# Folding survey quadcopter: product brief

**Who it is for**
- Survey crews of one or two people who drive to a site, fly a camera or scanner, and move on.
- They need an electric four-rotor drone that packs into a carrying case and takes exchangeable payloads.

**Flight**
- Payload in service: 1.65 kg. The mount must also hold 3 kg as a strength case.
- 35 minutes in the air without payload, drawing at most 480 W.
- Mass ready to fly, without payload: 3.85 kg.
- If one energy source drops out in loaded hover, the aircraft must still be able to land.

**Size**
- In flight, propellers included: within 1.2 x 1.1 m.
- Packed, with detachable parts off: within 800 x 400 x 200 mm.
- A payload 200 mm tall must hang clear of flat ground.

**Payload and survey needs**
- Payloads fit one way only and are shielded from rotor vibration.
- They receive battery voltage at up to 4 A, serial data and Ethernet. Power stays off until they are seated.
- Survey-grade satellite positioning, with an open view of the sky.
- A forward view for the pilot by day and night, and height above ground.

**Field use**
- Unpacking, packing, and changing batteries or payload need no tools.
- Works from -20 to 50 °C and survives a light shower.
- Ordinary landings on firm ground with full payload.
- Crews' chargers are for 22.2 V lithium packs.

**Making it**
- 200 a year.
- The maker is a small machine shop with its own assembly bench.
- It can't cut carbon-fibre plate.
- Mould tools must be few.

---

## Weight, disc and power

My parts add up to an estimated 4.4 kg, so I size for that and not for the 3.85 kg wished for. With 1.65 kg of payload the aircraft weighs 6.05 kg, or 59 N, which is 15 N per rotor.

Hover power falls as propellers grow. I choose 467 mm. Loaded hover is estimated at 30 A x 22.2 V = 666 W. Unloaded, power scales with weight to the power 1.5: 666 x (4.4/6.05)^1.5 = 413 W, plus about 11 W of electronics. A 380 mm propeller would need 413 x 467/380 = 508 W, over the limit. The front and rear rotors stand 502 mm apart, so the tips clear by 35 mm, and anything above 502 mm would overlap.

Each motor drives its propeller directly. At 400 rpm/V a stator gives 0.024 N m per ampere: 0.36 N m at its rated 15 A and 0.6 N m at 25 A. Loaded hover needs about 0.33 N m at 4,000 rpm. The peak should lift 27 N, 1.8 times the loaded share. I design the structure for 27 x 1.25 = 34 N per rotor.

## Four arms that must pass each other

Opened, the aircraft covers about 1,060 x 970 mm, so a fixed frame can't go in the case. The arms turn through 125 degrees about vertical pins and lie along the body, the front ones aft and the rear ones forward. All four then lie 78 mm from the centreline. At one height they would collide, since the hinges are only 134 mm apart and the arms are about 300 mm long. I therefore stand the front arms on the main deck and hang the rear arms under it. Their axes are 50 mm apart in height, leaving 34 mm between the tubes for the rear blades.

The front motors hang and the rear ones stand. An upright front motor would put its blades at about 356 mm, just 16 mm under the antenna, which spans 372 to 387 mm, and loaded blades bend upward. Hanging, they turn at 291 mm.

## Holding 10 N m at a fold

34 N at 299 mm is 10.2 N m on a rear hinge. The fork's lugs are 22.6 mm apart, so each takes 450 N. The bushes' bearing lengths are centred 11.7 mm apart and take 870 N each, or 41 MPa on 4 x 5.25 mm. The 3.96 mm pin sees about 450 x 5.5 / 6.1 = 406 MPa in bending, too much for soft stainless, so it is hardened 420. Root blocks and sockets are 7075-T6.

A sprung plunger blocks a sector on the socket when the arm is open and enters a notch in it when folded. A set screw takes up the play against the lock. The arm is a bought 16 x 14 mm carbon tube: at the socket's mouth it carries 34 x 275 / 166 = 56 MPa.

A front arm also pitches its block with 34 N x 170 mm = 5.8 N m. The main deck alone would bend, so a milled spar under each front block turns this into about 180 N of push and pull in the main and belly decks.

## Two packs on top

The belly belongs to the payload, so the batteries go on top. One large pack would be simpler, but its failure ends the flight. Two packs of 6.8 Ah give 2 x 6.8 x 22.2 = 302 Wh. Either can carry the 30 A of loaded hover, as each trips at 50 A. Full thrust draws about 80 A, so when one pack drops out the autopilot caps the total at 45 A. Less 4 A for the payload and 0.5 A for the electronics, the rotors get 40.5 A, which leaves (40.5/30)^(2/3) = 1.2 times hover thrust. A pack slides forward on a dovetail, a pin guides it onto its plug, and a finger latch holds it.

## A quiet port for the camera

At 4,000 rpm the rotors shake at 67 Hz, and their blades pass at 133 Hz. A rigid mount passes both on. I squeeze a 4 mm foam pad onto each face of the belly deck between two carriers, for an estimated 42 Hz in bounce. Ignoring damping, 65% passes at 67 Hz and 11% at 133 Hz. The upper carrier is larger than the deck's window, so torn foam can't drop the payload.

A bayonet with three unevenly spaced gates allows one position. A ball plunger clicks in and a thumb screw bars it from turning back. A presence pin switches the power at the end of the turn. An electronic fuse on the power board cuts off at 4.5 A, give or take 8%. That is 4.14 to 4.86 A, between the 4 A needed and the contacts' 5 A. A resettable fuse rated 4 A would carry less than 4 A at 50 °C.

## Legs that come off

Folding legs would add hinges under the body. Mine pull out of brackets and lock either way round. They put the port's mouth 235 mm above ground. With the whole loaded weight on the middle of one skid, the 12 x 10 mm strut carries 59 x 118 / 88 = 79 MPa. With that weight on the skid's two feet, its 8 x 6 mm tube carries 29.5 x 143 / 34.4 = 123 MPa beside the clamp, and twice that on one foot. The autopilot slows the last metre, by the height sensor, to 0.5 m/s, which has a sixteenth of the energy of 2 m/s.

## What 200 a year allows

- **Decks and motor plates** are laser-cut 6061-T6, because carbon plate is ruled out. This costs mass. Carriers and payload plate are routed phenolic laminate.
- **Joints, clamps and motor shells** are milled or turned aluminium. Most deep features face one or two directions, and cross holes are drilled in jigs.
- **Covers and battery tray** are printed in ASA, each with a flat side to stand or lie on.
- **Moulds** are kept for blades (800 of each hand a year, PA6-GF30), mount caps (800), battery case halves (400 of each) and rubber feet (800). These shapes get draft and openings that a tool can close on.
- **Bought:** stators, magnets, 696 bearings, tubes, cells, speed controllers, autopilot, radio, satellite antenna, infrared nose camera and a 40 m laser height sensor.

## Leads through a turning joint

Three motor leads and the lamp's lead run through 10 mm wireways into each tube. There they form a coil that stores 90 mm, of which folding draws 44 mm at most. Each motor unplugs at its tube clamp. The power board hangs under the main deck with its sockets at the edges; only the battery leads are soldered to it.

## Building and opening it

Motors, arms and root blocks are built as units. So is the antenna: it is screwed to its seat from inside, and the seat then to the nose deck, since one screw through both would have to be 40 mm long. The main deck receives the battery tray, speed controllers, power board, front arms with spars, then rear arms. The belly deck closes the bay, followed by tub, payload port, tail, antenna and nose. The autopilot's plugs are reached through the open nose. Leads to the camera, antenna and payload port are looped, so these can be drawn off before unplugging.

## Check against the brief

- **Payload 1.65 kg:** to be tested; hover torque is 0.33 of 0.36 N m rated, a thin margin. The winding's heat at 50 °C is to be worked out before release; if it is too high, the stator must be a stronger one.
- **3 kg strength case:** to be tested; it changes the foam's pressure by about 5 kPa, against a squeeze of 20 kPa.
- **35 minutes, 480 W:** to be tested. At the full 480 W, 35 minutes takes 280 of 302 Wh; at the estimated 424 W, 247 Wh.
- **Mass 3.85 kg:** missed, at about 4.4 kg.
- **Landing on one pack:** to be tested. Loaded hover draws 30 A, or 34.5 A with the electronics and a payload's full 4 A, and the cap is 45 A, against the 50 A trip. If a pack drops out at full thrust, about 80 A, the autopilot must cut back before the other one trips.
- **Size in flight:** met, about 1,060 x 970 mm.
- **Packed size:** met, within 695 x 325 x 155 mm with packs fitted and legs off.
- **200 mm payload:** met, 235 mm.
- **One-way fit:** met. The gates are 105, 120 and 135 degrees apart, so in a wrong position a lug misses by 15 degrees, or 3 mm, against 0.3 mm of play.
- **Power off until seated:** to be tested with each payload, whose presence pad must be short enough to touch its pin only at the end of the turn.
- **Vibration:** missed at 67 Hz, where an estimated 65% passes. The payload also rocks at an estimated 7 Hz, which a camera's own stabiliser may absorb, but a scanner may have none. Wider pads would stiffen this, but the spars leave them only 2 mm more on each side, so the spars' place is to be worked out too.
- **4 A and data:** data met, with three of the ten contacts for serial data and four for Ethernet. The 4 A are to be tested at -20 and 50 °C: the fuse should carry at least 4.5 x 0.92 = 4.14 A, contacts are rated 5 A and the socket 8 A.
- **Positioning:** to be tested. The antenna stands on a 35 mm seat, so that its dome starts 3 mm above the packs. On an 11 mm seat they would rise 11 mm above it, 45 mm behind its centre, and hide the lowest sky aft. The taller seat costs about 30 g.
- **Pilot's view and height:** both sensors are fitted; range to be tested.
- **No tools in the field:** met; arms and legs have button locks, packs finger latches and the payload a thumb screw.
- **-20 to 50 °C and showers:** to be tested. Motors are open, with only bearing shields as seals. The cells have no heater; what they give at -20 °C, and whether they must go in warm, is to be worked out.
- **Ordinary landings:** to be tested. There is no damper, and I don't expect the struts to bear 2 m/s. Drop tests, also onto one foot, must show that struts and skids bear the 0.5 m/s that the autopilot keeps to.
- **22.2 V charging:** voltage met, 6 x 3.7 = 22.2 V. The pack is charged through its XT60I socket and its own board balances the cells; the buyer must say whether the chargers have that lead and run without a balance plug.
- **Maker's limits:** met; no carbon plate is cut, and six moulds are needed.

## To do next

None of this is in the model that follows yet, and all of it holds up release.

1. **Mass:** I know no cheap way to shed 0.55 kg. Will the buyer take 4.4 kg?
2. **Foam:** softer, for 30 Hz, so that 25% passes at 67 Hz. Half a g sideways would then tilt the payload 2.2 degrees and move the pads' edge 1.4 mm, but they are squeezed by just 0.95 mm. Thicker pads could follow that, yet the power board is only 1.7 mm above the carrier's screws. Pads, carriers, spars and board are to be worked out together.

design.py (build123d, millimetres) builds the pieces and their assembly, and ends with product, the parts list, where each made piece names the folder of its shop programs. Its other words: bodies: what moves as one, the first standing still; joins: how the copies of a body hold; joints: a tree, each at 0 in the pose drawn; stops: copies that meet at the end of a range; springs: their two ends; cables: drawn only; order: each copy with the way it comes from, and how far; show: about six seconds of the product at work; limbs: a latch, tab or flap that bends as part of its piece; carries: the load of its use; yearly: how many are made in a year; spec: the ratings, loads, sizes and flows of such a product; drives: what moves each axis; tools: tool points with their payload; balances: it walks, flies, swims or balances. Part 1 of 4:

FILE: design.py
"""Folding survey quadcopter with two top batteries and a damped payload port.

The nose points to -y, so the aircraft's left is +x. A piece with a hand is +1 on the left and -1 on the right.
"""
import functools
import math
from bisect import bisect
from itertools import accumulate

from build123d import *


# ---- Screw threads and fits
PITCH = {2: 0.4, 2.5: 0.45, 3: 0.5, 4: 0.7}
CLEAR = {2: 2.4, 2.5: 2.9, 3: 3.4}
RUN = 0.04  # running clearance, taken off the shaft
PRESS = 0.02  # interference of a press fit
BOND = 0.1  # glue gap on a tube's diameter
LEAD = 0.3  # lead-in chamfer
INSERT_D, INSERT_L = {2.5: 3.5, 3: 4}, 4  # heat-set inserts

# ---- Frame: three decks; the front arms stand on the main deck, the rear arms hang under it
DECK_T = 1.9
BAY_H = 30
TOWER_H = 41.5
BELLY_Z = 260  # underside of each deck
MAIN_Z = BELLY_Z + DECK_T + BAY_H
NOSE_Z = MAIN_Z + DECK_T + TOWER_H
BAY_Z, TOWER_Z, ROOF_Z = BELLY_Z + DECK_T, MAIN_Z + DECK_T, NOSE_Z + DECK_T  # and their tops
NOSE_Y = -107
TAIL_Y = 128
COVER_HALF = 35  # nose and tail covers, between their flanges
COVER_WALL, FLANGE_T = 2, 2.5
COVER_GAP = 0.2
SEAM_Z = 289.5  # between nose cover and tub
TAIL_R = 8
POST_D = 6  # standoffs
# A spar under each front block turns the arm's pitching moment into pull and push on the main and belly decks
SPAR_X, SPAR_T, SPAR_FRONT, SPAR_BACK = 41, 6, -73.3, -16.5
SPAR_OUT, SPAR_FLANGE, SPAR_BEVEL = 50.3, 5, 2
SPAR_SCREWS, SPAR_WINDOW = (-69, -45, -21), (16, 20, 4)
GROMMET, BIG_GROMMET, GROMMET_T, GROMMET_LIP = (12, 8), (16, 12), 2, 2  # hole and bore, panel, flange

# ---- Arms
ROOT_X, ROOT_Y = 47.5, 80  # middle of the face that an open arm butts on
SWEEP = 35  # of each arm, from the x axis
FOLD = 90 + SWEEP
FRONT_REACH, REAR_REACH = 296, 302  # butt face to motor
FRONT_CANT, REAR_CANT = 2, 5  # each motor is rolled about its arm, to help yaw
TUBE_D, TUBE_BORE = 16, 14
CLOCK_D, CLOCK_L, CLOCK_HOLE = 2, 4, 2.05  # a pin at each end of a tube sets its motor's cant
CLOCK_X = (8, 20)  # where it passes the socket: a front tube is drilled for the first hole, a rear tube for the second
# Root block: x outward, y toward the middle of the body, z away from the main deck, from the middle of the butt face
BUTT_W = 22
BLOCK_TOP = 11.5
FRONT_FOOT, REAR_FOOT = BLOCK_TOP - TOWER_H, BLOCK_TOP - BAY_H
BLOCK_SIDE, BLOCK_FRONT = BUTT_W / 2 * math.sin(math.radians(SWEEP)), -BUTT_W / 2 * math.cos(math.radians(SWEEP))
BLOCK_INNER, BLOCK_HEEL, BLOCK_END = -6, -13.5, 34.5
BLOCK_WEB = 10  # behind the butt face
BLOCK_SCREWS = [(-0.5, 10), (-0.5, 30.5)]
BLOCK_THREAD = 7
COVER_SCREW_X = -9.5
NOSE_SCREWS, TAIL_SCREWS = (8, -7, -21.5), (8, -14)
COVER_THREAD = 6.5
WIREWAY_D, SLEEVE_WALL = 10, 0.75
BUTT_GAP, SET_Y, SET_L = 0.5, -7.8, 6  # a set screw in the butt face stops the open arm, and is set to hold it snug against its lock
HINGE = (12.5, 12.8)
PIN_D, PIN_HEAD_D, PIN_HEAD_H = 4, 7, 2.5
KNUCKLE_R, LUG_T, LUG_ROOT, LUG_R, ROOT_R = 4.8, 4, 21, 2.5, 1.7
BUSH_D, BUSH_L, BUSH_FLANGE, BUSH_T = 5.5, 6, 9.5, 0.75
FORK_PLAY = 0.1
CLIP_GROOVE, CLIP_D, CLIP_T = 3.2, 7, 0.6  # DIN 6799
# Socket: x along the arm, y toward the hinge
SOCKET_AF, SOCKET_L, SOCKET_FLOOR, BEVEL_FROM = 20.5, 27, 3.5, 12
TONGUE_TOP = BLOCK_TOP - LUG_T - FORK_PLAY - BUSH_T
FORK_LOW, FORK_HIGH = -SOCKET_AF / 2 - BUSH_T - FORK_PLAY, BLOCK_TOP - LUG_T
BEVELS = [(-1, 1, 5), (-1, -1, 5), (1, 1, SOCKET_AF / 2 - TONGUE_TOP)]  # side in y and z, size
RIB_Y = 16.5
PINCH = [(17.5, 13.2), (23.5, 13.2)]
SLIT_W, SLIT_SAW, SLIT_FROM, SLIT_Y = 1, 32, 24, 20
# Button lock: a sprung collar stands in the path of a sector on the socket, at its end when open and in a notch when folded
LOCK = (0, 20.5)
SECTOR_R, SECTOR_T, SECTOR_FROM = 12.4, 3.5, 48
STOP_FROM, STOP_TO = 16, 24
SLOT_ROOF, SLOT_FLOOR, SLOT_R = -SOCKET_AF / 2 + SECTOR_T + 0.3, -0.3, 25
COLLAR_D, COLLAR_L, STEM_D, STEM_THREAD, RELIEF_D, RELIEF_W = 9, 7.5, 4, 4.5, 2.2, 1.3
LOCK_TRAVEL = 4.3
BUTTON_D, BUTTON_H, BUTTON_R = 10, 7.5, 4
BUTTON_Z = BLOCK_TOP + LOCK_TRAVEL
GUARD_D, GUARD_BORE, GUARD_H = 12.2, 10.3, 6
SPRING_D, SPRING_WIRE, SPRING_SEAT, SPRING_BORE, SPRING_COILS, SPRING_FREE = 6, 0.6, 2, 6.5, 7, 19

# ---- Motor mount: x along the arm from the motor's axis, z from the tube's axis toward the plate
CLAMP_IN, CLAMP_OUT, CLAMP_R = -54, -33, 10
TUBE_END = -38
CLAMP_SCREWS = [(x, s * 9) for x in (-49.5, -38) for s in (1, -1)]
CLAMP_BOSS_D, CLAMP_BOSS_Z, CLAMP_THREAD = 5.5, 5, 6.2
WINDOW_W, WINDOW_IN, WINDOW_Z, WINDOW_R = 12.7, -41, -0.5, 2.5
CLAMP_PIN_X, GLUE_X = -49, -43  # the clocking pin, and the hole that the glue goes in by
PLATE_Z, PLATE_T = 13, 2.66
SPACER_D, SPACER_BORE, SPACER_H, SPACER_PILOT = 34, 11, 5, 0.8
CAP_R, CAP_HALF, CAP_END, CAP_BLEND = 24, 13.8, -56, 40
CAP_RIM, CAP_EAVE, CAP_TOP, CAP_WALL, CAP_LEAN = 11, 17.5, 22, 1.6, 0.15
CAP_SCREWS = [((0, 14), 23), ((0, -14), 23), ((-49.5, 0), 20.5)]  # place, height of the seat
CAP_BOSS_D = 7.5
CAP_FILLET = 0.9  # the cap's inside corners
CAP_SPINE = [(-33, 7, 20), (-22, 10.5, 24), (-11, 12, 27), (0, 12, 30), (11, 10.5, 32.5), (22.5, 7.5, 32.5)]  # x, half width, top
CHANNEL_W, CHANNEL_TO = 11, -36
FIN_ANGLE, FIN_T, FIN_SIDE = 42, 2, [(12, 19), (21.5, 18.5), (19.5, 25.5), (12, 26.5)]  # a fin on each side of the lamp: radius, height
LAMP_D, LAMP_SEAT, LAMP_L, LAMP_Z = 9, 5, 6.8, 26

# ---- Motor: z from the mounting face toward the propeller
MOTOR_D, MOTOR_H, CONE_H = 49, 31, 3
BASE_RIM, RIM_T, BASE_FLOOR, BASE_PAD, BASE_PAD_R = 8.7, 1.5, 4.2, 6, 15.8
MOTOR_PCD = 25
VENT_ROWS, VENT_W, VENT_COUNT, VENT_SAW, VENT_DEPTH = (4.7, 6.7), 0.8, 12, 8, 1.8
LEAD_NOTCH_W, LEAD_NOTCH_R, LEAD_NOTCH_H = 9, 14, 6
BEARING_D, BEARING_W, SHAFT_D = 15, 5, 6  # 696
BEARING_Z = (3, 18)
HUB_TOP, HUB_D, HUB_SHOULDER_D, HUB_BORE = BEARING_Z[1] + BEARING_W, 18, 20, 13
STATOR_D, STATOR_Z, STATOR_H, TEETH, COIL_END = 41, 9.1, 12, 18, 2.6
POLES, AIR_GAP = 24, 0.3
RING_D, RING_BORE, RING_Z, RING_H = 48.4, 45.4, 9.1, 13.4
BELL_Z, BELL_SPIGOT, BELL_BORE, BELL_FACE_D = RING_Z + RING_H, 1.4, 43, 26
BELL_ROOF, BELL_PAD, BELL_PAD_D, BELL_NOSE_D = 26.5, 25, 20.4, 8.4
BELL_GROOVES, GROOVE_W, GROOVE_DEPTH = (23.6, 25.7), 0.7, 0.5
SHAFT_END, SHAFT_HEAD_D, SHAFT_HEAD_H, PILOT_D, PILOT_H = 1.2, 8, 1.5, 4, 2.5
CIRCLIP_GROOVE, CIRCLIP_SLOT, CIRCLIP_T = 5.7, 0.8, 0.7  # DIN 471
SHIM_D, SHIM_T = 8.5, 0.3  # picked to take up the shaft's end float
CIRCLIP_Z = BEARING_Z[0] - SHIM_T - CIRCLIP_T
PROP_PCD = 15

# ---- Propeller: z from the bell's face
PROP_D = 467  # 18.4 inch
PIVOT_R = 24
YOKE_R, YOKE_T, YOKE_BOSS, ROOT_W = 12, 3, 6, 15
STOP_IN, STOP_HALF, BLADE_PLAY = 14.3, 7.5, 0.2
STOP_OUT = PIVOT_R - ROOT_W / 2 - BLADE_PLAY
BLADE_SWING = 91.5
GATE_FLAT = 0.7  # a flat on the root's end takes the gate, whose vestige of 0.5 then swings clear of the yoke's stop
WASHER_T, WAVE_T, ROOT_T = 0.4, 0.5, 6
EYE_D, EYE_L = 6, 5.8  # bush in a blade's eye: the 690 N of full thrust give 19 MPa on it and 38 MPa beside it
BLADE_Z = YOKE_BOSS + WASHER_T + ROOT_T / 2
BRIDGE_Z, BRIDGE_T, BRIDGE_R = BLADE_Z + ROOT_T / 2 + WASHER_T + WAVE_T, 3, 10
BRIDGE_SLOT, BRIDGE_SINK_D = (32, 9), 7.5
SHOULDER_D, SHOULDER_L, SHOULDER_THREAD, SHOULDER_SINK = 4, 10, 5, 1
PIVOT_Z = YOKE_BOSS - SHOULDER_SINK
# Blade of 160 pitch: x from the pivot; leading and trailing edge: y, y, z, z; thickness; thickness at the edges
BLADE_ROWS = [(9, ROOT_W / 2, -ROOT_W / 2, 0, 0, ROOT_T, ROOT_T), (17, 8, -9, 0.5, -1, 5.2, 3.5), (27, 10, -16, 1.5, -5.5, 4.4, 1.4), (38, 13, -25, 2.5, -10.5, 3.8, 1),
              (54, 14.5, -30.5, 3, -12, 3.5, 0.9), (80, 14.5, -28, 2.5, -8, 3, 0.9), (120, 12.5, -22.5, 2, -4, 2.5, 0.9),
              (160, 9.5, -16.5, 1.5, -2, 2, 0.9), (194, 7, -12, 1, -1.2, 1.6, 0.9), (201, 4, -14, 0.3, -2.5, 1.7, 1.1),
              (206, -4, -16, -3.3, -5.8, 2, 1.6), (PROP_D / 2 - PIVOT_R, -12, -16.5, -7.5, -8.8, 2, 1.8)]
BLADE_SECTIONS = 48  # close enough together that the neck keeps the full width of the root

# ---- Legs: z up the strut from the skid's axis, x outward
SKID_X, SPLAY = 184, 28
SKID_D, SKID_BORE, FOOT_Y = 8, 6, 161
FOOT_D, FOOT_NOSE, FOOT_BACK, FOOT_NECK, FOOT_SEAT = 23, 9, 10, 13, 2
STRUT_D, STRUT_BORE, STRUT_FOOT = 12, 10, 5.5
TEE_L, TEE_NECK, TEE_LOW, TEE_BAR, TEE_TOP = 36, 28, -6.25, 10.5, 21.5
TEE_T, TEE_BOSS_T, TEE_BOSS_W, TEE_BEVEL, TEE_SLIT = 11, 15.5, 13, 2, 0.8
TEE_SCREWS = [(s * y, z) for y, z in ((10, 16.5), (13.5, 7.3)) for s in (1, -1)]
FERRULE_Z, FERRULE_D, FERRULE_L, FERRULE_GRIP = 252, 15, 18, 16
FERRULE_SCREWS, FERRULE_HOLE, FERRULE_AF, FLAT_W = (6.5, 12.5), 2.2, 14, 6.35
SPIGOT_D, SPIGOT_L, SPIGOT_ROOT, KEY_D, KEY_Z, KEY_SLOT = 11, 21, 0.4, 3, 15, 8
RAMP, RAMP_LAND = 30, 1.2  # the spigot ends in a wedge, which pushes the lock aside as the leg goes in
KEY_L, KEY_SINK = 20, 3.5
CATCH_X, CATCH_Z = -7.8, 6.5  # the lock's axis, from the ferrule's shoulder
CATCH_Y = 5.5
BRACKET_FRONT, BRACKET_BACK = -14, CATCH_Y + BLOCK_TOP
BRACKET_OUT, BRACKET_WEB, BRACKET_IN, BRACKET_FOOT, BRACKET_FLANGE = 53, 5, 40.5, 30, 7
BRACKET_LIP, BRACKET_HEEL = 8, -11
BRACKET_SCREWS_Y, BRACKET_TOP_X, BRACKET_FOOT_X = (-7, 11), 44, 34

# ---- Covers
BODY_HALF, FRONT_Y, END_Y = ROOT_X + BLOCK_SIDE, -ROOT_Y + BLOCK_FRONT, -ROOT_Y + BLOCK_END
FLANGE_X = ROOT_X - BLOCK_SIDE
TUB_Z, TUB_BAND, TUB_TAPER, TUB_END = 246.5, 5, 0.955, BRACKET_FRONT - 0.3
TUB_BOSS_D, TUB_SINK_D, TUB_SEAT = 10.5, 6.4, 3
CAMERA_Z, CAMERA_W, CAMERA_R, CAMERA_EAR, CAMERA_EAR_W = 320, 31, 5, 19.5, 6
CAMERA_SEAT_Y = NOSE_Y + 2.5
ANTENNA_Y, ANTENNA_D, ANTENNA_Z, ANTENNA_RIM, ANTENNA_H, ANTENNA_PCD = -69, 82, 372, 5, 15, 56  # the dome starts above the batteries
RIM_FLUTES = 60
SEAT_R, SEAT_WAIST, SEAT_WEB, HORN_Z, HORN_HALF = 41.5, 39, 4, 349, 50.5  # the antenna's screws are sunk in the seat, up to its web
VENT_FROM, VENT_TO, LOUVRES = BRACKET_BACK + 0.25, -END_Y - 0.25, 5
POSTS = [(s * x, y) for x, y in ((14.5, -96.5), (44, (VENT_FROM + VENT_TO) / 2)) for s in (1, -1)]  # standoffs of the bay
VENT_T, LOUVRE_W, LOUVRE_H, LOUVRE_LIP, LOUVRE_PITCH = 3.5, 9, 2.4, 0.8, 4.8  # the louvres fall outward at 45 degrees and shed rain
PORT_Y, PORT_Z, PORT_SIZE = -33, 283, (22, 16, 3)
SWITCH_Y, SWITCH_Z, SWITCH_D = -35.5, 329, 8

# ---- Batteries: x from the middle of a pack, y and z as on the aircraft
BATTERY_X, BATTERY_W, BATTERY_Y, BATTERY_L, BATTERY_TOP = 25, 49.5, -24, 154, 374
BATTERY_Z = 301
CASE_WALL, CASE_R, DRAFT, LIP_T, LIP_H = 2.2, 2.5, 1, 1, 1.2
SHUT_OFF = 3  # the ends of each opening in the seam lean so far, since the mould's halves shut on each other there
RAIL_NECK, RAIL_H, RAIL_END, RAIL_PLAY = 3, 3.5, 124, 0.1  # dovetail
RAIL_NOSE, RAIL_HEEL = 10, 4  # its front is pointed; its back is too wide for the groove, so a pack goes in one way only
RAIL_FLOAT, MOUTH_HALF, MOUTH_L, LATCH_PLAY = 0.5, 9.5, 18, 0.3  # room under a pack, and the groove's flared mouth
STRIP_X, STRIP_Y, STRIP_SIZE, STRIP_SEAT = 10, 45, (4.5, 120, 2), 1.3  # two sponge strips lift each pack into the flanks of its dovetail with 30 N
GUIDE_D, GUIDE_L, GUIDE_Z = 4, 14, 330  # a pin enters the pack before the plug does, and takes the side loads
GRIP_Z, GRIP_OUT, GRIP_DROP, GRIP_T, GRIP_HALF = 366, 14, 9, 2.6, 18  # finger hook on the back
GAUGE_Y, GAUGE_W, GAUGE_L, GAUGE_SINK, GAUGE_LEDGE = 32, 21, 58, 0.8, 2
PLUG_Z, PLUG_W, PLUG_H, PLUG_PITCH, PLUG_SCREWS = 316, 8.2, 15.8, 7.2, 21  # XT60I panel plug: two poles and a data pin
CELL_T, CELL_H, CELL_L, CELLS_Y, CELL_PAD = 7.2, 59, 128, -3, 3  # pouch cells
CARD_W, CARD_H, CARD_Z, CARD_Y, CARD_T = 44.6, 56, 307, -8, 1.6  # the pack's board: its foot and its back
CARD_RIB, CARD_GRIP, CARD_PLAY = 1.3, 3, 0.1  # it stands in a slot in each half of the case
TRAY_HALF, TRAY_T, DOCK_WALL, RAIL_HALF = 37.5, 3, 4, 7.5
DOCK_Y = BATTERY_Y - 0.3
TRAY_SCREWS = [(0, 1), (0, 56), (36.5, -12), (-36.5, -12), (36.5, 62), (-36.5, 62)]
LATCH_ROOT, LATCH_END, LATCH_W, LATCH_BARB = 100, 153, 9.6, 2.2
LATCH_DIP = 2.2  # a pressed latch lands on the tail cover
LATCH_PRESS = math.degrees(math.atan(LATCH_DIP / (TAIL_Y - LATCH_ROOT)))

# ---- Payload port
PAYLOAD_Y, PAYLOAD_T = -55, 2
PAD_T, PAD_SIZE, PAD_WINDOW, HANGER_HOLE = 4, (72, 68), (40, 46), 9
HANGERS, HANGER_L = [(sx * 30, sy * 27) for sx in (1, -1) for sy in (1, -1)], 10
CARRIER_GAP = 8  # two carriers squeeze a pad onto each face of the belly deck by a quarter, so that neither lifts
CARRIER_Z = BELLY_Z + (DECK_T + CARRIER_GAP) / 2
LOW_CARRIER_Z = CARRIER_Z - CARRIER_GAP - PAYLOAD_T
PAYLOAD_Z, PAYLOAD_SIZE = LOW_CARRIER_Z - HANGER_L - PAYLOAD_T, (76, 70)
COUPLING_D, COUPLING_H, COUPLING_MOUTH, COUPLING_LIP, COUPLING_PCD = 43, 8, 26, 2.5, 37
BAYONET_D, BAYONET_R, BAYONET_ANGLES, BAYONET_TURN = 8, 11.3, (120, 240, 345), 40  # uneven gates let a payload in one way only
GATE_D = BAYONET_D + 0.4
DETENT_Z, DETENT_L = 5, 7
THUMB_Z, THUMB_L, THUMB_D, THUMB_H, THUMB_COLLAR = 4, 10, 12, 7.5, 5  # it enters the payload's plug by 1.5 and bars it from turning
CONTACT_D, CONTACT_H, CONTACT_PITCH = 21, 4.5, 15
CONTACT_RINGS = [(4.2, range(30, 360, 60)), (8, (60, 120, 240, 300))]  # pins 60 degrees apart: through the bayonet's turn each stays on its own pad

# ---- Electronics
BOARD_DROP, BOARD_T, BOARD_W, BOARD_FRONT, BOARD_BACK, BOARD_R = 20, 1.6, 58, -46, 47, 3
BOARD_Z = MAIN_Z - BOARD_DROP - BOARD_T  # it hangs from the main deck; all but the battery leads plug into its edges
BOARD_POSTS = [(s * 25.5, y) for y in (-9, 41) for s in (1, -1)]
SPREADER_T, SPREADER_W, SPREADER_FRONT, SPREADER_BACK = DECK_T, 31, -48, 61
ESC_SIZE, ESC_X, ESC_Y = (21, 42, 7), 11.3, (-27, 29)
ESC_Z = MAIN_Z - SPREADER_T - ESC_SIZE[2]
BATTERY_LEADS = (-40, -33.5)  # y of the minus and plus lead under each plug
DROP_X, DROP_Y = 26, -38.6  # where they pass the main deck
BATTERY_HOLE = 2.4  # in the board, for their cores
PILOT_Y, PILOT_SIZE, PILOT_PAD, HARNESS_Y = -58, (38, 44, 32), 3, -94.2
RADIO_Y, RADIO_SIZE, RADIO_SCREWS = 83, (34, 34, 12), [(sx * 12, sy * 12) for sx in (1, -1) for sy in (1, -1)]
RANGER_Y, RANGER_SIZE, RANGER_PITCH = 55, (35, 16, 13), 28
BAY_MID = BAY_Z + BAY_H / 2
AERIAL_X, AERIAL_THREAD = 22, 6.35  # SMA bulkhead
FAN_S, FAN_T, FAN_P, FAN_BORE, FAN_HUB = 25, 10, 20, 22.6, 14
PHASE_D, PHASE_PITCH, RISER = 2.4, 2.6, -31  # 16 AWG leads; where they rise through the main deck, along the arm
PHASE_Z, ESC_LEAD_Z = 3.4, 2  # their height in the motor mount, and on a speed controller
BATTERY_LEAD_D, WIRE_D, LEAD_D, BEND = 3.6, 1, 2.4, 3.1  # 14 AWG; 28 AWG; a jacketed lead of several cores; bend radius in diameters
COIL_X, COIL_R, COIL_PITCH, COIL_TURNS = 36, 5.3, 28, 6  # the leads' coil in a tube stores 90 mm, and folding draws 44 at most
MOTOR_PLUG_SIZE, MOTOR_PLUG_Z = (24, 11.5, 5.2), 2.8  # MR30 pair: it lies in the clamp's window, and draws out on the coil once the motor is off
WRAP_T, WRAP_L = 1, 4.5  # foam round it, a little over the window
LAMP_PLUG_X, LAMP_PLUG_SIZE = -16, (11, 5, 3.2)
SOCKET_INSET, PILOT_SOCKET = 0.9, 3  # a socket's mouth from the board's edge; depth of the autopilot's sockets
HARNESS_X, PAYLOAD_SOCKET_X = -4.5, 11.5  # sockets on the board's front edge
RADIO_SOCKET_X, RANGER_SOCKET_X, FAN_SOCKET_X, REAR_LAMP_X = -7.6, 8.7, 0.9, 16.6  # on its back edge
FRONT_LAMP_Y, SIGNAL_SOCKETS_Y, POWER_SOCKETS_Y = -25.5, (-17.5, 32), (3, 19)  # and on each side
POWER_PITCH, POWER_PLUG_L = 5, 6.5  # XT30: its poles apart, and how far its plug stands beyond the edge
PAYLOAD_PITCH, PEG_HOLE, PEG_INSET = 2.5, 1.7, 3.2  # Nano-Fit 105313: its poles apart, and the holes for its two pegs, behind its mouth

BASE = (Align.CENTER, Align.CENTER, Align.MIN)
HANG = (Align.CENTER, Align.CENTER, Align.MAX)


# ======================================================================== shared features
def polar(r, angle, centre=(0, 0)):
    return centre[0] + r * math.cos(math.radians(angle)), centre[1] + r * math.sin(math.radians(angle))


def on_arm(point):
    """A point of a root block's plan, seen from its open arm."""
    return tuple(Vector(*point).rotate(Axis.Z, SWEEP))[:2]


def on_block(point):
    """A point of an open arm's plan, seen from its root block."""
    return tuple(Vector(*point).rotate(Axis.Z, -SWEEP))[:2]


def both_sides(half):
    """A plan's corners from those of its left side, given nose first."""
    return [*half, *[(-x, y) for x, y in reversed(half) if x]]


def at_corners(sketch, *points):
    """The sketch's vertices nearest to the points."""
    return [sketch.vertices().sort_by_distance((*p, 0))[0] for p in points]


def drilled(d, depth):
    """A flat-ended hole, down from each current location."""
    Cylinder(d / 2, depth, align=HANG, mode=Mode.SUBTRACT)


def tapped(d, depth):
    """A blind thread over its longer tap-drill hole, down from each current location."""
    drilled(d, depth)
    drilled(d - PITCH[d], depth + 3 * PITCH[d])


def turned(profile):
    """A solid of revolution about z, from (radius, z) corners."""
    with BuildPart() as body:
        with BuildSketch(Plane.XZ):
            Polygon(*profile, align=None)
        revolve(axis=Axis.Z)
    return body.part


def ring(outside, bore, height):
    with BuildPart() as body:
        Cylinder(outside / 2, height, align=BASE)
        Cylinder(bore / 2, height, align=BASE, mode=Mode.SUBTRACT)
    return body.part


def handed(part, hand, about=Plane.XZ):
    return part if hand > 0 else mirror(part, about)


def bolt_circle(pcd, count, start=0):
    return [polar(pcd / 2, start + 360 * k / count) for k in range(count)]


def block_points(points, rear):
    """Where points of the two front or rear root blocks lie on a deck."""
    return [(s * (ROOT_X + x), (ROOT_Y - y) * (1 if rear else -1)) for x, y in points for s in (1, -1)]


def bracket_points(x):
    return [(s * x, y) for y in BRACKET_SCREWS_Y for s in (1, -1)]


def shifted(points, y):
    return [(px, py + y) for px, py in points]


# ======================================================================== frame
NOSE_SAG = FRONT_Y - FLANGE_T - NOSE_Y
NOSE_R = (COVER_HALF**2 + NOSE_SAG**2) / (2 * NOSE_SAG)


def nose_bulge(inset):
    """The round nose in plan, forward of the root blocks."""
    with BuildSketch() as plan:
        with Locations((0, NOSE_Y + NOSE_R)):
            Circle(NOSE_R - inset)
        with Locations((0, FRONT_Y)):
            Rectangle(4 * NOSE_R, 4 * NOSE_R, align=(Align.CENTER, Align.MIN), mode=Mode.SUBTRACT)
    return plan.sketch


SHOULDER = [(FLANGE_X, FRONT_Y), (BODY_HALF, -ROOT_Y - BLOCK_FRONT)]
HIP = [(BODY_HALF, ROOT_Y + BLOCK_FRONT), (FLANGE_X, -FRONT_Y), (COVER_HALF, -FRONT_Y), (COVER_HALF, TAIL_Y)]


def rounded_tail(plan):
    fillet(at_corners(plan, (COVER_HALF, TAIL_Y), (-COVER_HALF, TAIL_Y)), TAIL_R)
    fillet(at_corners(plan, (COVER_HALF, -FRONT_Y), (-COVER_HALF, -FRONT_Y)), ROOT_R)


def guard_notches(rear):
    """Room for the two button guards, open to the deck's edge."""
    for x, y in block_points([LOCK], rear):
        with Locations((x + math.copysign(GUARD_D / 2, x), y)):
            SlotCenterToCenter(GUARD_D, GUARD_D + 0.4, mode=Mode.SUBTRACT)


RISERS = block_points([on_block((RISER, 0))], False)
DROPS = [(s * DROP_X, DROP_Y) for s in (1, -1)]
SPAR_HOLES = [(s * SPAR_X, y) for y in SPAR_SCREWS for s in (1, -1)]
TUB_SCREWS = POSTS[:2] + SPAR_HOLES[-2:]
SEAT_SCREWS = shifted(bolt_circle(ANTENNA_PCD, 3, 90), ANTENNA_Y)
NOSE_DECK_HOLES = block_points(BLOCK_SCREWS, False) + SEAT_SCREWS
MAIN_DECK_HOLES = block_points(BLOCK_SCREWS, False) + block_points(BLOCK_SCREWS, True) + bracket_points(BRACKET_TOP_X) + POSTS + SPAR_HOLES[-2:] + TRAY_SCREWS + BOARD_POSTS
BELLY_DECK_HOLES = block_points(BLOCK_SCREWS, True) + bracket_points(BRACKET_FOOT_X) + POSTS + SPAR_HOLES
BELLY_SMALL_HOLES = shifted(RADIO_SCREWS, RADIO_Y) + shifted(bolt_circle(RANGER_PITCH, 2), RANGER_Y)


def make_nose_deck():
    with BuildPart() as deck:
        with BuildSketch() as plan:
            Polygon(*both_sides([*SHOULDER, (BODY_HALF, DOCK_Y)]), align=None)
            add(nose_bulge(0))
            guard_notches(False)
            with Locations((0, ANTENNA_Y)):
                Circle(20, mode=Mode.SUBTRACT)  # antenna lead
            with Locations(*NOSE_DECK_HOLES):
                Circle(CLEAR[3] / 2, mode=Mode.SUBTRACT)
        extrude(amount=DECK_T)
    return deck.part


def make_main_deck():
    with BuildPart() as deck:
        with BuildSketch() as plan:
            Polygon(*both_sides(SHOULDER + HIP), align=None)
            rounded_tail(plan)
            add(nose_bulge(COVER_WALL + 0.3))
            with Locations(*[(s * BATTERY_X, TAIL_Y) for s in (1, -1)]):
                RectangleRounded(LATCH_W + 2, 2 * (TAIL_Y - LATCH_ROOT), 2, mode=Mode.SUBTRACT)  # the battery latches dip into these
            with Locations(*RISERS):
                Circle(GROMMET[0] / 2, mode=Mode.SUBTRACT)  # motor leads
            with Locations(*DROPS, (0, HARNESS_Y)):
                Circle(BIG_GROMMET[0] / 2, mode=Mode.SUBTRACT)  # battery leads, and the harness, whose plugs pass end first
            with Locations((0, SPREADER_BACK + 5)):
                RectangleRounded(24, 54, 6, align=(Align.CENTER, Align.MIN), mode=Mode.SUBTRACT)  # saves weight
            with Locations(*MAIN_DECK_HOLES):
                Circle(CLEAR[3] / 2, mode=Mode.SUBTRACT)
        extrude(amount=DECK_T)
    return deck.part


def make_belly_deck():
    half = BODY_HALF * TUB_TAPER - COVER_WALL
    with BuildPart() as deck:
        with BuildSketch() as plan:
            notch = [(half, TUB_END), (BRACKET_IN - 0.3, TUB_END - 2), (BRACKET_IN - 0.3, VENT_FROM + 2), (BODY_HALF, VENT_FROM + 2)]
            Polygon(*both_sides([(FLANGE_X - 5.2, FRONT_Y + 0.5), (half, SHOULDER[1][1]), (half, TUB_END - 2), *notch[1:], *HIP]), align=None)
            rounded_tail(plan)
            fillet(at_corners(plan, *[(s * x, y) for x, y in notch[1:3] for s in (1, -1)]), ROOT_R)
            add(Pos(0, 0.5) * nose_bulge(COVER_WALL + 1.5))
            guard_notches(True)
            with Locations((0, PAYLOAD_Y)):
                RectangleRounded(*PAD_WINDOW, 6, mode=Mode.SUBTRACT)
            with Locations(*shifted(HANGERS, PAYLOAD_Y)):
                Circle(HANGER_HOLE / 2, mode=Mode.SUBTRACT)
            with Locations((0, RANGER_Y)):
                Circle(6, mode=Mode.SUBTRACT)  # height sensor's lead
            with Locations(*BELLY_DECK_HOLES):
                Circle(CLEAR[3] / 2, mode=Mode.SUBTRACT)
            with Locations(*BELLY_SMALL_HOLES):
                Circle(CLEAR[2.5] / 2, mode=Mode.SUBTRACT)
        extrude(amount=DECK_T)
    return deck.part


def spar_side():
    """A spar seen from its flange's side."""
    with BuildSketch(Plane.YZ) as side:
        with Locations(((SPAR_FRONT + SPAR_BACK) / 2, BAY_MID)):
            Rectangle(SPAR_BACK - SPAR_FRONT, BAY_H)
        with Locations(*[((a + b) / 2, BAY_MID) for a, b in zip(SPAR_SCREWS, SPAR_SCREWS[1:])]):
            RectangleRounded(*SPAR_WINDOW, mode=Mode.SUBTRACT)
    return side.sketch


def spar(hand):
    with BuildPart() as body:
        extrude(Pos(SPAR_X, 0, 0) * spar_side(), SPAR_T / 2, both=True)
        with Locations((SPAR_OUT, SPAR_FRONT, MAIN_Z)):
            Box(SPAR_OUT - SPAR_X, END_Y - SPAR_FRONT, SPAR_FLANGE, align=(Align.MAX, Align.MIN, Align.MAX))
        chamfer(body.edges().filter_by(Axis.Z).group_by(Axis.X)[-1].sort_by(Axis.Y)[0], SPAR_BEVEL)
        with Locations(*[(x, y, MAIN_Z) for x, y in block_points(BLOCK_SCREWS, False)[::2]]):
            drilled(CLEAR[3], SPAR_FLANGE)
        with Locations((SPAR_X, SPAR_SCREWS[-1], MAIN_Z), *[Pos(SPAR_X, y, BAY_Z) * Rot(180, 0, 0) for y in SPAR_SCREWS]):
            tapped(3, BLOCK_THREAD)
    return handed(body.part, hand, Plane.YZ)


def make_left_spar():
    return spar(1)


def make_right_spar():
    return spar(-1)


def make_grommet(hole, bore):
    r, lip, top = hole / 2, hole / 2 + GROMMET_LIP, GROMMET_T + GROMMET_LIP
    with BuildPart() as grommet:
        add(turned([(bore / 2, -GROMMET_LIP), (lip, -GROMMET_LIP), (lip, 0), (r, 0), (r, GROMMET_T), (lip, GROMMET_T), (lip, top), (bore / 2, top)]))
        fillet(grommet.edges().filter_by(GeomType.CIRCLE).filter_by(lambda edge: edge.radius > r + 1), 0.8)
    return grommet.part


# ======================================================================== arm fold
def block_plan():
    """The root block in plan, without its lugs."""
    run = math.tan(math.radians(SWEEP))
    back = lambda x: (x, (x + BLOCK_WEB / math.cos(math.radians(SWEEP))) / run)
    with BuildSketch() as plan:
        Polygon((BLOCK_HEEL, BLOCK_FRONT), (-BLOCK_SIDE, BLOCK_FRONT), (BLOCK_SIDE, -BLOCK_FRONT), (BLOCK_SIDE, BLOCK_END),
                (BLOCK_INNER, BLOCK_END), back(BLOCK_INNER), back(BLOCK_HEEL), align=None)
        fillet(at_corners(plan, back(BLOCK_INNER)), 6)
    return plan.sketch


def lug_plan():
    """The root block in plan, through a lug."""
    x, y = on_arm(HINGE)
    neck = on_block((0, y - math.sqrt(KNUCKLE_R**2 - x**2)))
    shoulder = polar(KNUCKLE_R, 60, HINGE)
    root = (BLOCK_SIDE, LUG_ROOT)
    with BuildSketch() as plan:
        add(block_plan())
        Polygon((BLOCK_SIDE, -BLOCK_FRONT), neck, HINGE, shoulder, root, align=None)
        with Locations(HINGE):
            Circle(KNUCKLE_R)
        fillet(at_corners(plan, neck, root), LUG_R)
    return plan.sketch


def lock_bore():
    """The room for a lock's plunger and spring, along z; the button lands on z = BLOCK_TOP."""
    return turned([(0, FRONT_FOOT), (COLLAR_D / 2, FRONT_FOOT), (COLLAR_D / 2, SLOT_ROOF), (STEM_D / 2, SLOT_ROOF), (STEM_D / 2, SPRING_SEAT),
                   (SPRING_BORE / 2, SPRING_SEAT), (SPRING_BORE / 2, BLOCK_TOP), (0, BLOCK_TOP)])


def root_block(foot, cover_screws, hand):
    with BuildPart() as block:
        extrude(Pos(0, 0, foot) * block_plan(), BLOCK_TOP - foot)
        for z in (FORK_LOW - LUG_T, FORK_HIGH):
            extrude(Pos(0, 0, z) * lug_plan(), LUG_T)
        with Locations((*LOCK, BLOCK_TOP)):
            add(ring(GUARD_D, GUARD_BORE, GUARD_H))
        with Locations(LOCK):
            add(lock_bore(), mode=Mode.SUBTRACT)
        with Locations((SLOT_FLOOR + SLOT_R, HINGE[1], SLOT_ROOF)):
            drilled(2 * SLOT_R, SLOT_ROOF - FORK_LOW)  # room for the socket's sector
        with Locations((*HINGE, BLOCK_TOP)):
            drilled(PIN_D, BAY_H)
        with Locations(Rot(0, 0, -SWEEP) * Rot(0, 90, 0)):
            drilled(WIREWAY_D, BLOCK_WEB + 1)
            with Locations((0, SET_Y)):
                tapped(3, SET_L + 1)
        with Locations(*[Pos(x, y, z) * Rot(turn, 0, 0) for x, y in BLOCK_SCREWS for z, turn in ((BLOCK_TOP, 0), (foot, 180))]):
            tapped(3, BLOCK_THREAD)
        with Locations(*[Pos(COVER_SCREW_X, BLOCK_FRONT, z) * Rot(90, 0, 0) for z in cover_screws]):
            tapped(2.5, COVER_THREAD)
    return handed(block.part, hand)


def make_front_left_block():
    return root_block(FRONT_FOOT, NOSE_SCREWS, 1)


def make_front_right_block():
    return root_block(FRONT_FOOT, NOSE_SCREWS, -1)


def make_rear_left_block():
    return root_block(REAR_FOOT, TAIL_SCREWS, 1)


def make_rear_right_block():
    return root_block(REAR_FOOT, TAIL_SCREWS, -1)


def tongue_plan():
    """The socket in plan, through its knuckle and pinch rib."""
    hinge, half = on_arm(HINGE), SOCKET_AF / 2
    neck = (BUTT_GAP, hinge[1] - math.sqrt(KNUCKLE_R**2 - (hinge[0] - BUTT_GAP) ** 2))
    waist = (hinge[0] + math.sqrt(KNUCKLE_R**2 - (hinge[1] - RIB_Y) ** 2), RIB_Y)
    with BuildSketch() as plan:
        Polygon((BUTT_GAP, -half), (SOCKET_L, -half), (SOCKET_L, RIB_Y), (hinge[0], RIB_Y), neck, align=None)
        with Locations(hinge):
            Circle(KNUCKLE_R)
        fillet(at_corners(plan, neck, waist), ROOT_R)
    return plan.sketch


def sector_plan():
    """The socket in plan, through the lock sector and the ledge that stops it when folded."""
    hinge, lock = on_arm(HINGE), on_arm(LOCK)
    ledge = hinge[1] + HINGE[0] - BLOCK_SIDE
    toward = math.degrees(math.atan2(lock[1] - hinge[1], lock[0] - hinge[0])) % 360
    heel = polar(KNUCKLE_R, toward, hinge)
    with BuildSketch() as plan:
        with BuildLine():
            rim = CenterArc(hinge, SECTOR_R, SECTOR_FROM, toward - SECTOR_FROM)
            Polyline(rim @ 1, heel, (hinge[0], RIB_Y), (SOCKET_L, RIB_Y), (STOP_TO, ledge), (STOP_FROM - 2, ledge), rim @ 0)
        make_face()
        add(tongue_plan())
        with Locations(lock):
            Circle(COLLAR_D / 2 + 0.02, mode=Mode.SUBTRACT)
        with Locations(polar(math.dist(hinge, lock), toward - FOLD, hinge)):
            Circle(COLLAR_D / 2 + FORK_PLAY, mode=Mode.SUBTRACT)  # the collar rises into this when the arm is folded
        fillet(at_corners(plan, heel, (STOP_FROM - 2, ledge)), ROOT_R)
    return plan.sketch


CANTS = (-FRONT_CANT, REAR_CANT)


def socket(hand):
    half, hinge = SOCKET_AF / 2, on_arm(HINGE)
    with BuildPart() as body:
        with BuildSketch(Plane.YZ.offset(BUTT_GAP)):
            Rectangle(SOCKET_AF, SOCKET_AF)
        extrude(amount=SOCKET_L - BUTT_GAP)
        extrude(Pos(0, 0, -half) * tongue_plan(), half + TONGUE_TOP)
        extrude(Pos(0, 0, -half) * sector_plan(), SECTOR_T)
        with BuildSketch(Plane.YZ.offset(BEVEL_FROM)):
            for sy, sz, size in BEVELS:
                Polygon((sy * half, sz * half), (sy * (half - size), sz * half), (sy * half, sz * (half - size)), align=None)
        extrude(amount=SOCKET_L, mode=Mode.SUBTRACT)
        for sy, sz, size in BEVELS:
            with Locations(Pos(BEVEL_FROM, sy * half, sz * half) * Rot(90 + 90 * sz, 0, 0) * Rot(0, 0, 90 * sy * -sz)):
                Cone(size, 0, size, align=BASE, mode=Mode.SUBTRACT)  # where each bevel runs out
        with Locations(Pos(SOCKET_L, 0, 0) * Rot(0, 90, 0)):
            CounterSinkHole(TUBE_D / 2, TUBE_D / 2 + LEAD, SOCKET_L - SOCKET_FLOOR, 90)
            drilled(WIREWAY_D, SOCKET_L)
        with Locations((*hinge, TONGUE_TOP)):
            drilled(BUSH_D, SOCKET_AF)
        with BuildSketch(Plane.XY):
            SlotCenterPoint((SOCKET_L, SLIT_Y), (SLIT_FROM, SLIT_Y), SLIT_SAW)
        extrude(amount=SLIT_W / 2, both=True, mode=Mode.SUBTRACT)
        with Locations(*[(x, y, TONGUE_TOP) for x, y in PINCH]):
            drilled(CLEAR[3], TONGUE_TOP)
            drilled(3, SOCKET_AF)
        with Locations(*[Pos(x, 0, 0) * Rot(cant, 0, 0) for x, cant in zip(CLOCK_X, CANTS)]):
            drilled(CLOCK_HOLE, TUBE_D)
    return handed(body.part, hand)


def make_left_socket():
    return socket(1)


def make_right_socket():
    return socket(-1)


CLIP_Z = FORK_LOW - LUG_T - CLIP_T - 0.05


def make_sleeve(hole, length):  # lines a wireway
    with BuildPart() as liner:
        add(ring(hole - BOND, hole - BOND - 2 * SLEEVE_WALL, length))
        fillet(liner.edges().filter_by(GeomType.CIRCLE).sort_by(SortBy.RADIUS)[:2], SLEEVE_WALL * 0.8)
    return liner.part


def make_hinge_pin():
    """It runs in the bushes. It is a slip fit in both lugs, where retaining compound holds and seals it: a press fit would crack 7075 outdoors."""
    r, groove, end, top = (PIN_D - RUN) / 2, CLIP_GROOVE / 2, CLIP_Z - 1.5, BLOCK_TOP + PIN_HEAD_H
    return turned([(0, end), (r - LEAD, end), (r, end + LEAD), (r, CLIP_Z - 0.05), (groove, CLIP_Z - 0.05), (groove, CLIP_Z + CLIP_T + 0.05), (r, CLIP_Z + CLIP_T + 0.05),
                   (r, BLOCK_TOP), (PIN_HEAD_D / 2, BLOCK_TOP), (PIN_HEAD_D / 2, top - LEAD), (PIN_HEAD_D / 2 - LEAD, top), (0, top)])


def make_lock_plunger():
    collar, stem, low, top = (COLLAR_D - RUN) / 2, (STEM_D - RUN) / 2, SLOT_ROOF - COLLAR_L, BUTTON_Z + STEM_THREAD
    return turned([(0, low), (collar - LEAD, low), (collar, low + LEAD), (collar, SLOT_ROOF - LEAD), (collar - LEAD, SLOT_ROOF), (stem, SLOT_ROOF),
                   (stem, BUTTON_Z), (RELIEF_D / 2, BUTTON_Z), (RELIEF_D / 2, BUTTON_Z + RELIEF_W), (1.5, BUTTON_Z + RELIEF_W),
                   (1.5, top - LEAD), (1.5 - LEAD, top), (0, top)])


def make_lock_button():
    with BuildPart() as button:
        Cylinder(BUTTON_D / 2, BUTTON_H, align=BASE)
        fillet(button.edges().group_by(Axis.Z)[-1], BUTTON_R)
        with Locations(Rot(180, 0, 0)):
            drilled(3, STEM_THREAD + 0.6)
            drilled(3 - PITCH[3], STEM_THREAD + 1.6)
    return button.part


def make_lock_spring():
    return ring(SPRING_D, SPRING_D - 2 * SPRING_WIRE, BUTTON_Z - SPRING_SEAT)


def arm_tube(reach, clock):
    """From the socket's floor; its two pin holes are drilled in line, in one jig."""
    with BuildPart() as tube:
        add(ring(TUBE_D, TUBE_BORE, reach + TUBE_END - SOCKET_FLOOR))
        with Locations(*[Pos(0, 0, x - SOCKET_FLOOR) * Rot(0, -90, 0) for x in (clock, reach + CLAMP_PIN_X)]):
            drilled(CLOCK_HOLE, TUBE_D)
    return tube.part


def make_front_tube():
    return arm_tube(FRONT_REACH, CLOCK_X[0])


def make_rear_tube():
    return arm_tube(REAR_REACH, CLOCK_X[1])


# ======================================================================== motor mount
def clamp_plan():
    with BuildSketch() as plan:
        with Locations((CLAMP_IN, 0)):
            Rectangle(CLAMP_OUT - CLAMP_IN, 2 * CLAMP_R, align=(Align.MIN, Align.CENTER))
        with Locations(*CLAMP_SCREWS):
            Circle(CLAMP_BOSS_D / 2)
        fillet([v for v in plan.vertices() if abs(abs(v.Y) - CLAMP_R) < 1e-6 and CLAMP_IN < v.X < CLAMP_OUT], ROOT_R)
    return plan.sketch


def make_tube_clamp():
    with BuildPart() as clamp:
        with BuildSketch(Plane.YZ.offset(CLAMP_IN)):
            Circle(CLAMP_R)
            Rectangle(2 * CLAMP_R, PLATE_Z, align=(Align.CENTER, Align.MIN))
        extrude(amount=CLAMP_OUT - CLAMP_IN)
        extrude(Pos(0, 0, CLAMP_BOSS_Z) * clamp_plan(), PLATE_Z - CLAMP_BOSS_Z)
        with Locations(Pos(CLAMP_IN, 0, 0) * Rot(0, -90, 0)):
            CounterSinkHole((TUBE_D + BOND) / 2, (TUBE_D + BOND) / 2 + LEAD, TUBE_END - CLAMP_IN, 90)
        with BuildSketch(Plane.XY.offset(WINDOW_Z)):
            with Locations((WINDOW_IN, 0)):
                RectangleRounded(20, WINDOW_W, WINDOW_R, align=(Align.MIN, Align.CENTER))
        extrude(amount=PLATE_Z - WINDOW_Z, mode=Mode.SUBTRACT)  # the motor's plug lies here
        with Locations(*[(x, y, PLATE_Z) for x, y in CLAMP_SCREWS]):
            drilled(2.5, CLAMP_THREAD)
            drilled(2.5 - PITCH[2.5], CLAMP_THREAD + 0.8)
        with Locations((*CAP_SCREWS[2][0], PLATE_Z)):
            drilled(2.5, PLATE_Z)
        with Locations(*[(x, 0, 0) for x in (CLAMP_PIN_X, GLUE_X)]):
            drilled(CLOCK_HOLE, CLAMP_R)
    return clamp.part


def mount_plan(inset, narrow=None):
    """Outline of the mount cap, drawn in by inset at the motor and by narrow along the tail."""
    narrow = inset if narrow is None else narrow
    r, half, end, blend = CAP_R - inset, CAP_HALF - narrow, CAP_END + narrow, CAP_BLEND + narrow
    waist = -math.sqrt((r + blend) ** 2 - (half + blend) ** 2)
    x, y = waist * r / (r + blend), (half + blend) * r / (r + blend)
    with BuildSketch() as plan:
        with BuildLine():
            ThreePointArc((x, -y), (r, 0), (x, y))
            for s in (1, -1):
                TangentArc((waist, s * half), (x, s * y), tangent=(1, 0))
            Polyline((waist, half), (end, half), (end, -half), (waist, -half))
        make_face()
    return plan.sketch


MOTOR_HOLES = bolt_circle(MOTOR_PCD, 4, 45)
LAMP_HOLE, LAMP_HOLE_D = (-31, 0), 6

def make_motor_plate():
    with BuildPart() as plate:
        with BuildSketch() as plan:
            add(mount_plan(CAP_WALL + CAP_LEAN + COVER_GAP))
            fillet(plan.vertices().group_by(Axis.X)[0], CAP_FILLET)  # they lie in the cap's corners
            Circle(SPACER_BORE / 2, mode=Mode.SUBTRACT)
            with Locations(*MOTOR_HOLES):
                Circle(CLEAR[3] / 2, mode=Mode.SUBTRACT)
            with Locations(*CLAMP_SCREWS, *[at for at, _ in CAP_SCREWS]):
                Circle(CLEAR[2.5] / 2, mode=Mode.SUBTRACT)
            with Locations(LAMP_HOLE):
                Circle(LAMP_HOLE_D / 2, mode=Mode.SUBTRACT)
        extrude(amount=PLATE_T)
    return plate.part


def make_motor_spacer():
    """Its pilot enters the motor's base; z as on the motor."""
    pilot = BEARING_D / 2 - 0.05
    with BuildPart() as spacer:
        add(turned([(SPACER_BORE / 2, -SPACER_H), (SPACER_D / 2, -SPACER_H), (SPACER_D / 2, 0), (pilot, 0), (pilot, SPACER_PILOT - LEAD),
                    (pilot - LEAD, SPACER_PILOT), (SPACER_BORE / 2, SPACER_PILOT)]))
        with Locations(*MOTOR_HOLES):
            drilled(CLEAR[3], SPACER_H)
        with Locations(*[at for at, _ in CAP_SCREWS[:2]]):
            drilled(2.5, SPACER_H)
    return spacer.part


def cap_spine(rows, wall, nose):
    """The ridge that carries the lamp, lofted along x; its front leans back from nose."""
    with BuildPart() as spine:
        for x, half, top in rows:
            half, top, low = half - wall, top - wall, CAP_EAVE - 1 - wall
            with BuildSketch(Plane.YZ.offset(x)):
                with BuildLine():
                    Bezier((-half, low), (-0.95 * half, top), (-0.8 * half, top), (0, top))
                    Bezier((0, top), (0.8 * half, top), (0.95 * half, top), (half, low))
                    Line((half, low), (-half, low))
                make_face()
        loft()
        split(bisect_by=Plane((nose, 0, CAP_RIM), z_dir=(1, 0, math.tan(math.radians(2 * DRAFT)))), keep=Keep.BOTTOM)
    return spine.part


def cap_shell(wall, low):
    with BuildPart() as shell:
        for z, inset, narrow in ((low, wall, wall), (CAP_EAVE - wall / 2, wall + CAP_LEAN, wall + CAP_LEAN), (CAP_TOP - wall, 7 + wall / 2, 0.75 + wall)):
            with BuildSketch(Plane.XY.offset(z)):
                add(mount_plan(inset, narrow))
        loft(ruled=True)
    return shell.part


def cap_bosses():
    r, seat = CAP_BOSS_D / 2, PLATE_Z + PLATE_T
    return [Pos(x, y, 0) * turned([(0, seat), (r - 0.3, seat), (r, CAP_TOP - CAP_WALL), (r - 0.1, top), (0, top)]) for (x, y), top in CAP_SCREWS]


def cap_fin():
    """A fin along x; it thins upward, for draft."""
    with BuildPart() as fin:
        with BuildSketch(Plane.XZ):
            Polygon(*FIN_SIDE, align=None)
        extrude(amount=FIN_T / 2, both=True)
        with BuildSketch(Plane.YZ):
            with Locations((0, CAP_EAVE)):
                Trapezoid(FIN_T, LAMP_Z + 1 - CAP_EAVE, 90 - 1.5 * DRAFT, align=(Align.CENTER, Align.MIN))
        extrude(amount=CAP_R, mode=Mode.INTERSECT)
    return fin.part


def cap_outside():
    with BuildPart() as outside:
        add(cap_shell(0, CAP_RIM))
        add([Rot(0, 0, s * FIN_ANGLE) * cap_fin() for s in (1, -1)])
        add(cap_spine(CAP_SPINE, 0, CAP_SPINE[-1][0]))
        with BuildSketch(Plane.XY.offset(CAP_SCREWS[2][1])):
            with Locations((CHANNEL_TO, 0)):
                RectangleRounded(30, CHANNEL_W, 3, align=(Align.MAX, Align.CENTER))
        extrude(amount=5, mode=Mode.SUBTRACT)
        add(cap_bosses()[:2])
        with Locations(*[(x, y, top) for (x, y), top in CAP_SCREWS[:2]]):
            Cone(2.6, 3, 10, align=BASE, mode=Mode.SUBTRACT)  # room for the screws' heads
    return outside.part


def cap_room():
    """The hollow of the cap; the corners between its walls are rounded, so that a knock finds no notch."""
    with BuildPart() as ridge:
        add(cap_spine(CAP_SPINE[1:], CAP_WALL, CAP_SPINE[-1][0] - LAMP_L))
        fillet(ridge.edges().filter_by_position(Axis.Z, CAP_EAVE, 2 * CAP_TOP), CAP_FILLET)
    with BuildPart() as room:
        add(cap_shell(CAP_WALL, CAP_RIM - 1))
        with BuildSketch(Plane.XY.offset(CAP_SCREWS[2][1] - CAP_WALL)):
            with Locations((CHANNEL_TO + CAP_WALL, 0)):
                RectangleRounded(30, CHANNEL_W + 2, 3, align=(Align.MAX, Align.CENTER))
        extrude(amount=5, mode=Mode.SUBTRACT)  # under the channel
        eave = room.edges().filter_by_position(Axis.Z, CAP_EAVE - CAP_WALL, CAP_EAVE)
        end = room.edges().filter_by_position(Axis.X, CAP_END, CAP_END + 2 * CAP_WALL).filter_by_position(Axis.Z, CAP_RIM, CAP_TOP)
        fillet(room.edges().group_by(Axis.Z)[-1] + eave + end, CAP_FILLET)
        add(ridge.part)
        add(cap_bosses(), mode=Mode.SUBTRACT)
    return room.part


LAMP = Pos(CAP_SPINE[-1][0] - 0.5, 0, LAMP_Z) * Rot(0, 90, 0)


def make_mount_cap():
    with BuildPart() as cap:
        add(cap_outside())
        add(cap_room(), mode=Mode.SUBTRACT)
        with Locations(*[(x, y, top) for (x, y), top in CAP_SCREWS]):
            Cone(CLEAR[2.5] / 2 + 0.15, CLEAR[2.5] / 2, 8, align=HANG, mode=Mode.SUBTRACT)
        with Locations(LAMP * Pos(0, 0, 1)):
            drilled(LAMP_D + 0.2, LAMP_SEAT + 1)
            drilled(LAMP_D - 3, LAMP_L + 2)
    return cap.part


def make_lamp():
    with BuildPart() as lamp:
        Cylinder(LAMP_D / 2, LAMP_SEAT, align=HANG)
        with Locations((0, 0, -1.8)):
            Sphere(3.1)
    return lamp.part


# ======================================================================== motor
VENT_ANGLES = [a for a in range(0, 360, 360 // VENT_COUNT) if a != 180]


def make_motor_base():
    r, seat, hub = MOTOR_D / 2, (BEARING_D - PRESS / 2) / 2, HUB_D / 2
    low, high = BEARING_Z[0] + BEARING_W, BEARING_Z[1]
    with BuildPart() as base:
        add(turned([(seat + LEAD, 0), (SPACER_D / 2, 0), (r, CONE_H), (r, BASE_RIM), (r - RIM_T, BASE_RIM), (r - RIM_T, BASE_FLOOR), (BASE_PAD_R, BASE_FLOOR),
                    (BASE_PAD_R, BASE_PAD), (HUB_SHOULDER_D / 2, BASE_PAD), (HUB_SHOULDER_D / 2, STATOR_Z), (hub, STATOR_Z), (hub, HUB_TOP - LEAD),
                    (hub - LEAD, HUB_TOP), (seat + LEAD, HUB_TOP), (seat, HUB_TOP - LEAD), (seat, high), (HUB_BORE / 2, high), (HUB_BORE / 2, low),
                    (seat, low), (seat, LEAD)]))
        for z in VENT_ROWS:
            with Locations(*[(*polar(r + VENT_SAW / 2 - VENT_DEPTH, a), z) for a in VENT_ANGLES]):
                Cylinder(VENT_SAW / 2, VENT_W, align=BASE, mode=Mode.SUBTRACT)
        with BuildSketch():
            with Locations((-LEAD_NOTCH_R, 0)):
                RectangleRounded(20, LEAD_NOTCH_W, WINDOW_R, align=(Align.MAX, Align.CENTER))
        extrude(amount=LEAD_NOTCH_H, mode=Mode.SUBTRACT)
        with Locations(*[(x, y, BASE_PAD) for x, y in MOTOR_HOLES]):
            drilled(3, BASE_PAD)
    return base.part


def make_stator_core():
    with BuildPart() as core:
        with BuildSketch():
            Circle(STATOR_D / 2)
            Circle(STATOR_D / 2 - 1, mode=Mode.SUBTRACT)
            with PolarLocations(STATOR_D / 2, TEETH, 180 / TEETH):
                Rectangle(4, 1.4, mode=Mode.SUBTRACT)
            with PolarLocations(STATOR_D / 2 - 5, TEETH):
                Rectangle(9, 2)
            Circle(HUB_D / 2 + 3)
            Circle(HUB_D / 2 + 0.02, mode=Mode.SUBTRACT)
        extrude(amount=STATOR_H)
    return core.part


def make_stator_winding():
    inner, outer = HUB_D / 2 + 3.4, STATOR_D / 2 - 1.3
    with BuildPart() as coil:
        with BuildSketch(Plane.YZ.offset(inner)):
            with Locations((0, STATOR_H / 2)):
                RectangleRounded(4.1, STATOR_H + 2 * COIL_END - 0.6, 1.8)
                Rectangle(2, STATOR_H, mode=Mode.SUBTRACT)
        extrude(amount=outer - inner)
    with BuildPart() as winding:
        with PolarLocations(0, TEETH):
            add(coil.part)
        with Locations((0, 0, -COIL_END)):
            add(ring(2 * inner + 7, 2 * inner + 2, 1.2))  # the links between the coils
    return winding.part


def make_magnet_ring():
    outside, bore = RING_BORE - BOND, STATOR_D + 2 * AIR_GAP
    with BuildPart() as magnets:
        with BuildSketch():
            Circle(outside / 2)
            Circle(bore / 2, mode=Mode.SUBTRACT)
            with PolarLocations(bore / 2, POLES):
                Rectangle(outside - bore - 0.6, 0.8, mode=Mode.SUBTRACT)
        extrude(amount=-STATOR_H)
    return magnets.part


def make_flux_ring():
    return ring(RING_D, RING_BORE, RING_H)


PROP_HOLES = bolt_circle(PROP_PCD, 2)


def make_motor_bell():
    r, bore, spigot, low = MOTOR_D / 2, (SHAFT_D - PRESS) / 2, (RING_BORE - RUN) / 2, BELL_Z - BELL_SPIGOT
    with BuildPart() as bell:
        add(turned([(bore, HUB_TOP), (BELL_NOSE_D / 2, HUB_TOP), (BELL_NOSE_D / 2, BELL_PAD), (BELL_PAD_D / 2, BELL_PAD), (BELL_PAD_D / 2, BELL_ROOF),
                    (BELL_BORE / 2, BELL_ROOF), (BELL_BORE / 2, low), (spigot - LEAD, low), (spigot, low + LEAD), (spigot, BELL_Z), (r, BELL_Z),
                    (r, MOTOR_H - CONE_H), (BELL_FACE_D / 2, MOTOR_H), (bore, MOTOR_H)]))
        with Locations(*[(0, 0, z) for z in BELL_GROOVES]):
            add(ring(MOTOR_D, MOTOR_D - 2 * GROOVE_DEPTH, GROOVE_W), mode=Mode.SUBTRACT)
        with Locations((0, 0, MOTOR_H)):
            drilled(SHAFT_HEAD_D + 0.3, SHAFT_HEAD_H)
        with Locations(*[(x, y, MOTOR_H) for x, y in PROP_HOLES]):
            drilled(3, MOTOR_H - BELL_PAD)
    return bell.part


def make_motor_shaft():
    r, groove, pilot, neck = SHAFT_D / 2, CIRCLIP_GROOVE / 2, (PILOT_D - RUN) / 2, MOTOR_H - SHAFT_HEAD_H
    slot, top = CIRCLIP_Z + CIRCLIP_SLOT, MOTOR_H + PILOT_H
    return turned([(0, SHAFT_END), (r - LEAD, SHAFT_END), (r, SHAFT_END + LEAD), (r, CIRCLIP_Z), (groove, CIRCLIP_Z), (groove, slot), (r, slot), (r, neck),
                   (SHAFT_HEAD_D / 2, neck), (SHAFT_HEAD_D / 2, MOTOR_H - 0.2), (pilot, MOTOR_H - 0.2), (pilot, top - LEAD), (pilot - LEAD, top), (0, top)])


def make_bearing_inner():
    return ring(8.9, SHAFT_D, BEARING_W)


def make_bearing_outer():
    with BuildPart() as outer:
        add(ring(BEARING_D, 12.1, BEARING_W))
        with Locations((0, 0, 0.3)):
            add(ring(12.2, 9, BEARING_W - 0.6))  # balls and shields
    return outer.part


def make_shaft_shim():
    return ring(SHIM_D, SHAFT_D + 0.05, SHIM_T)
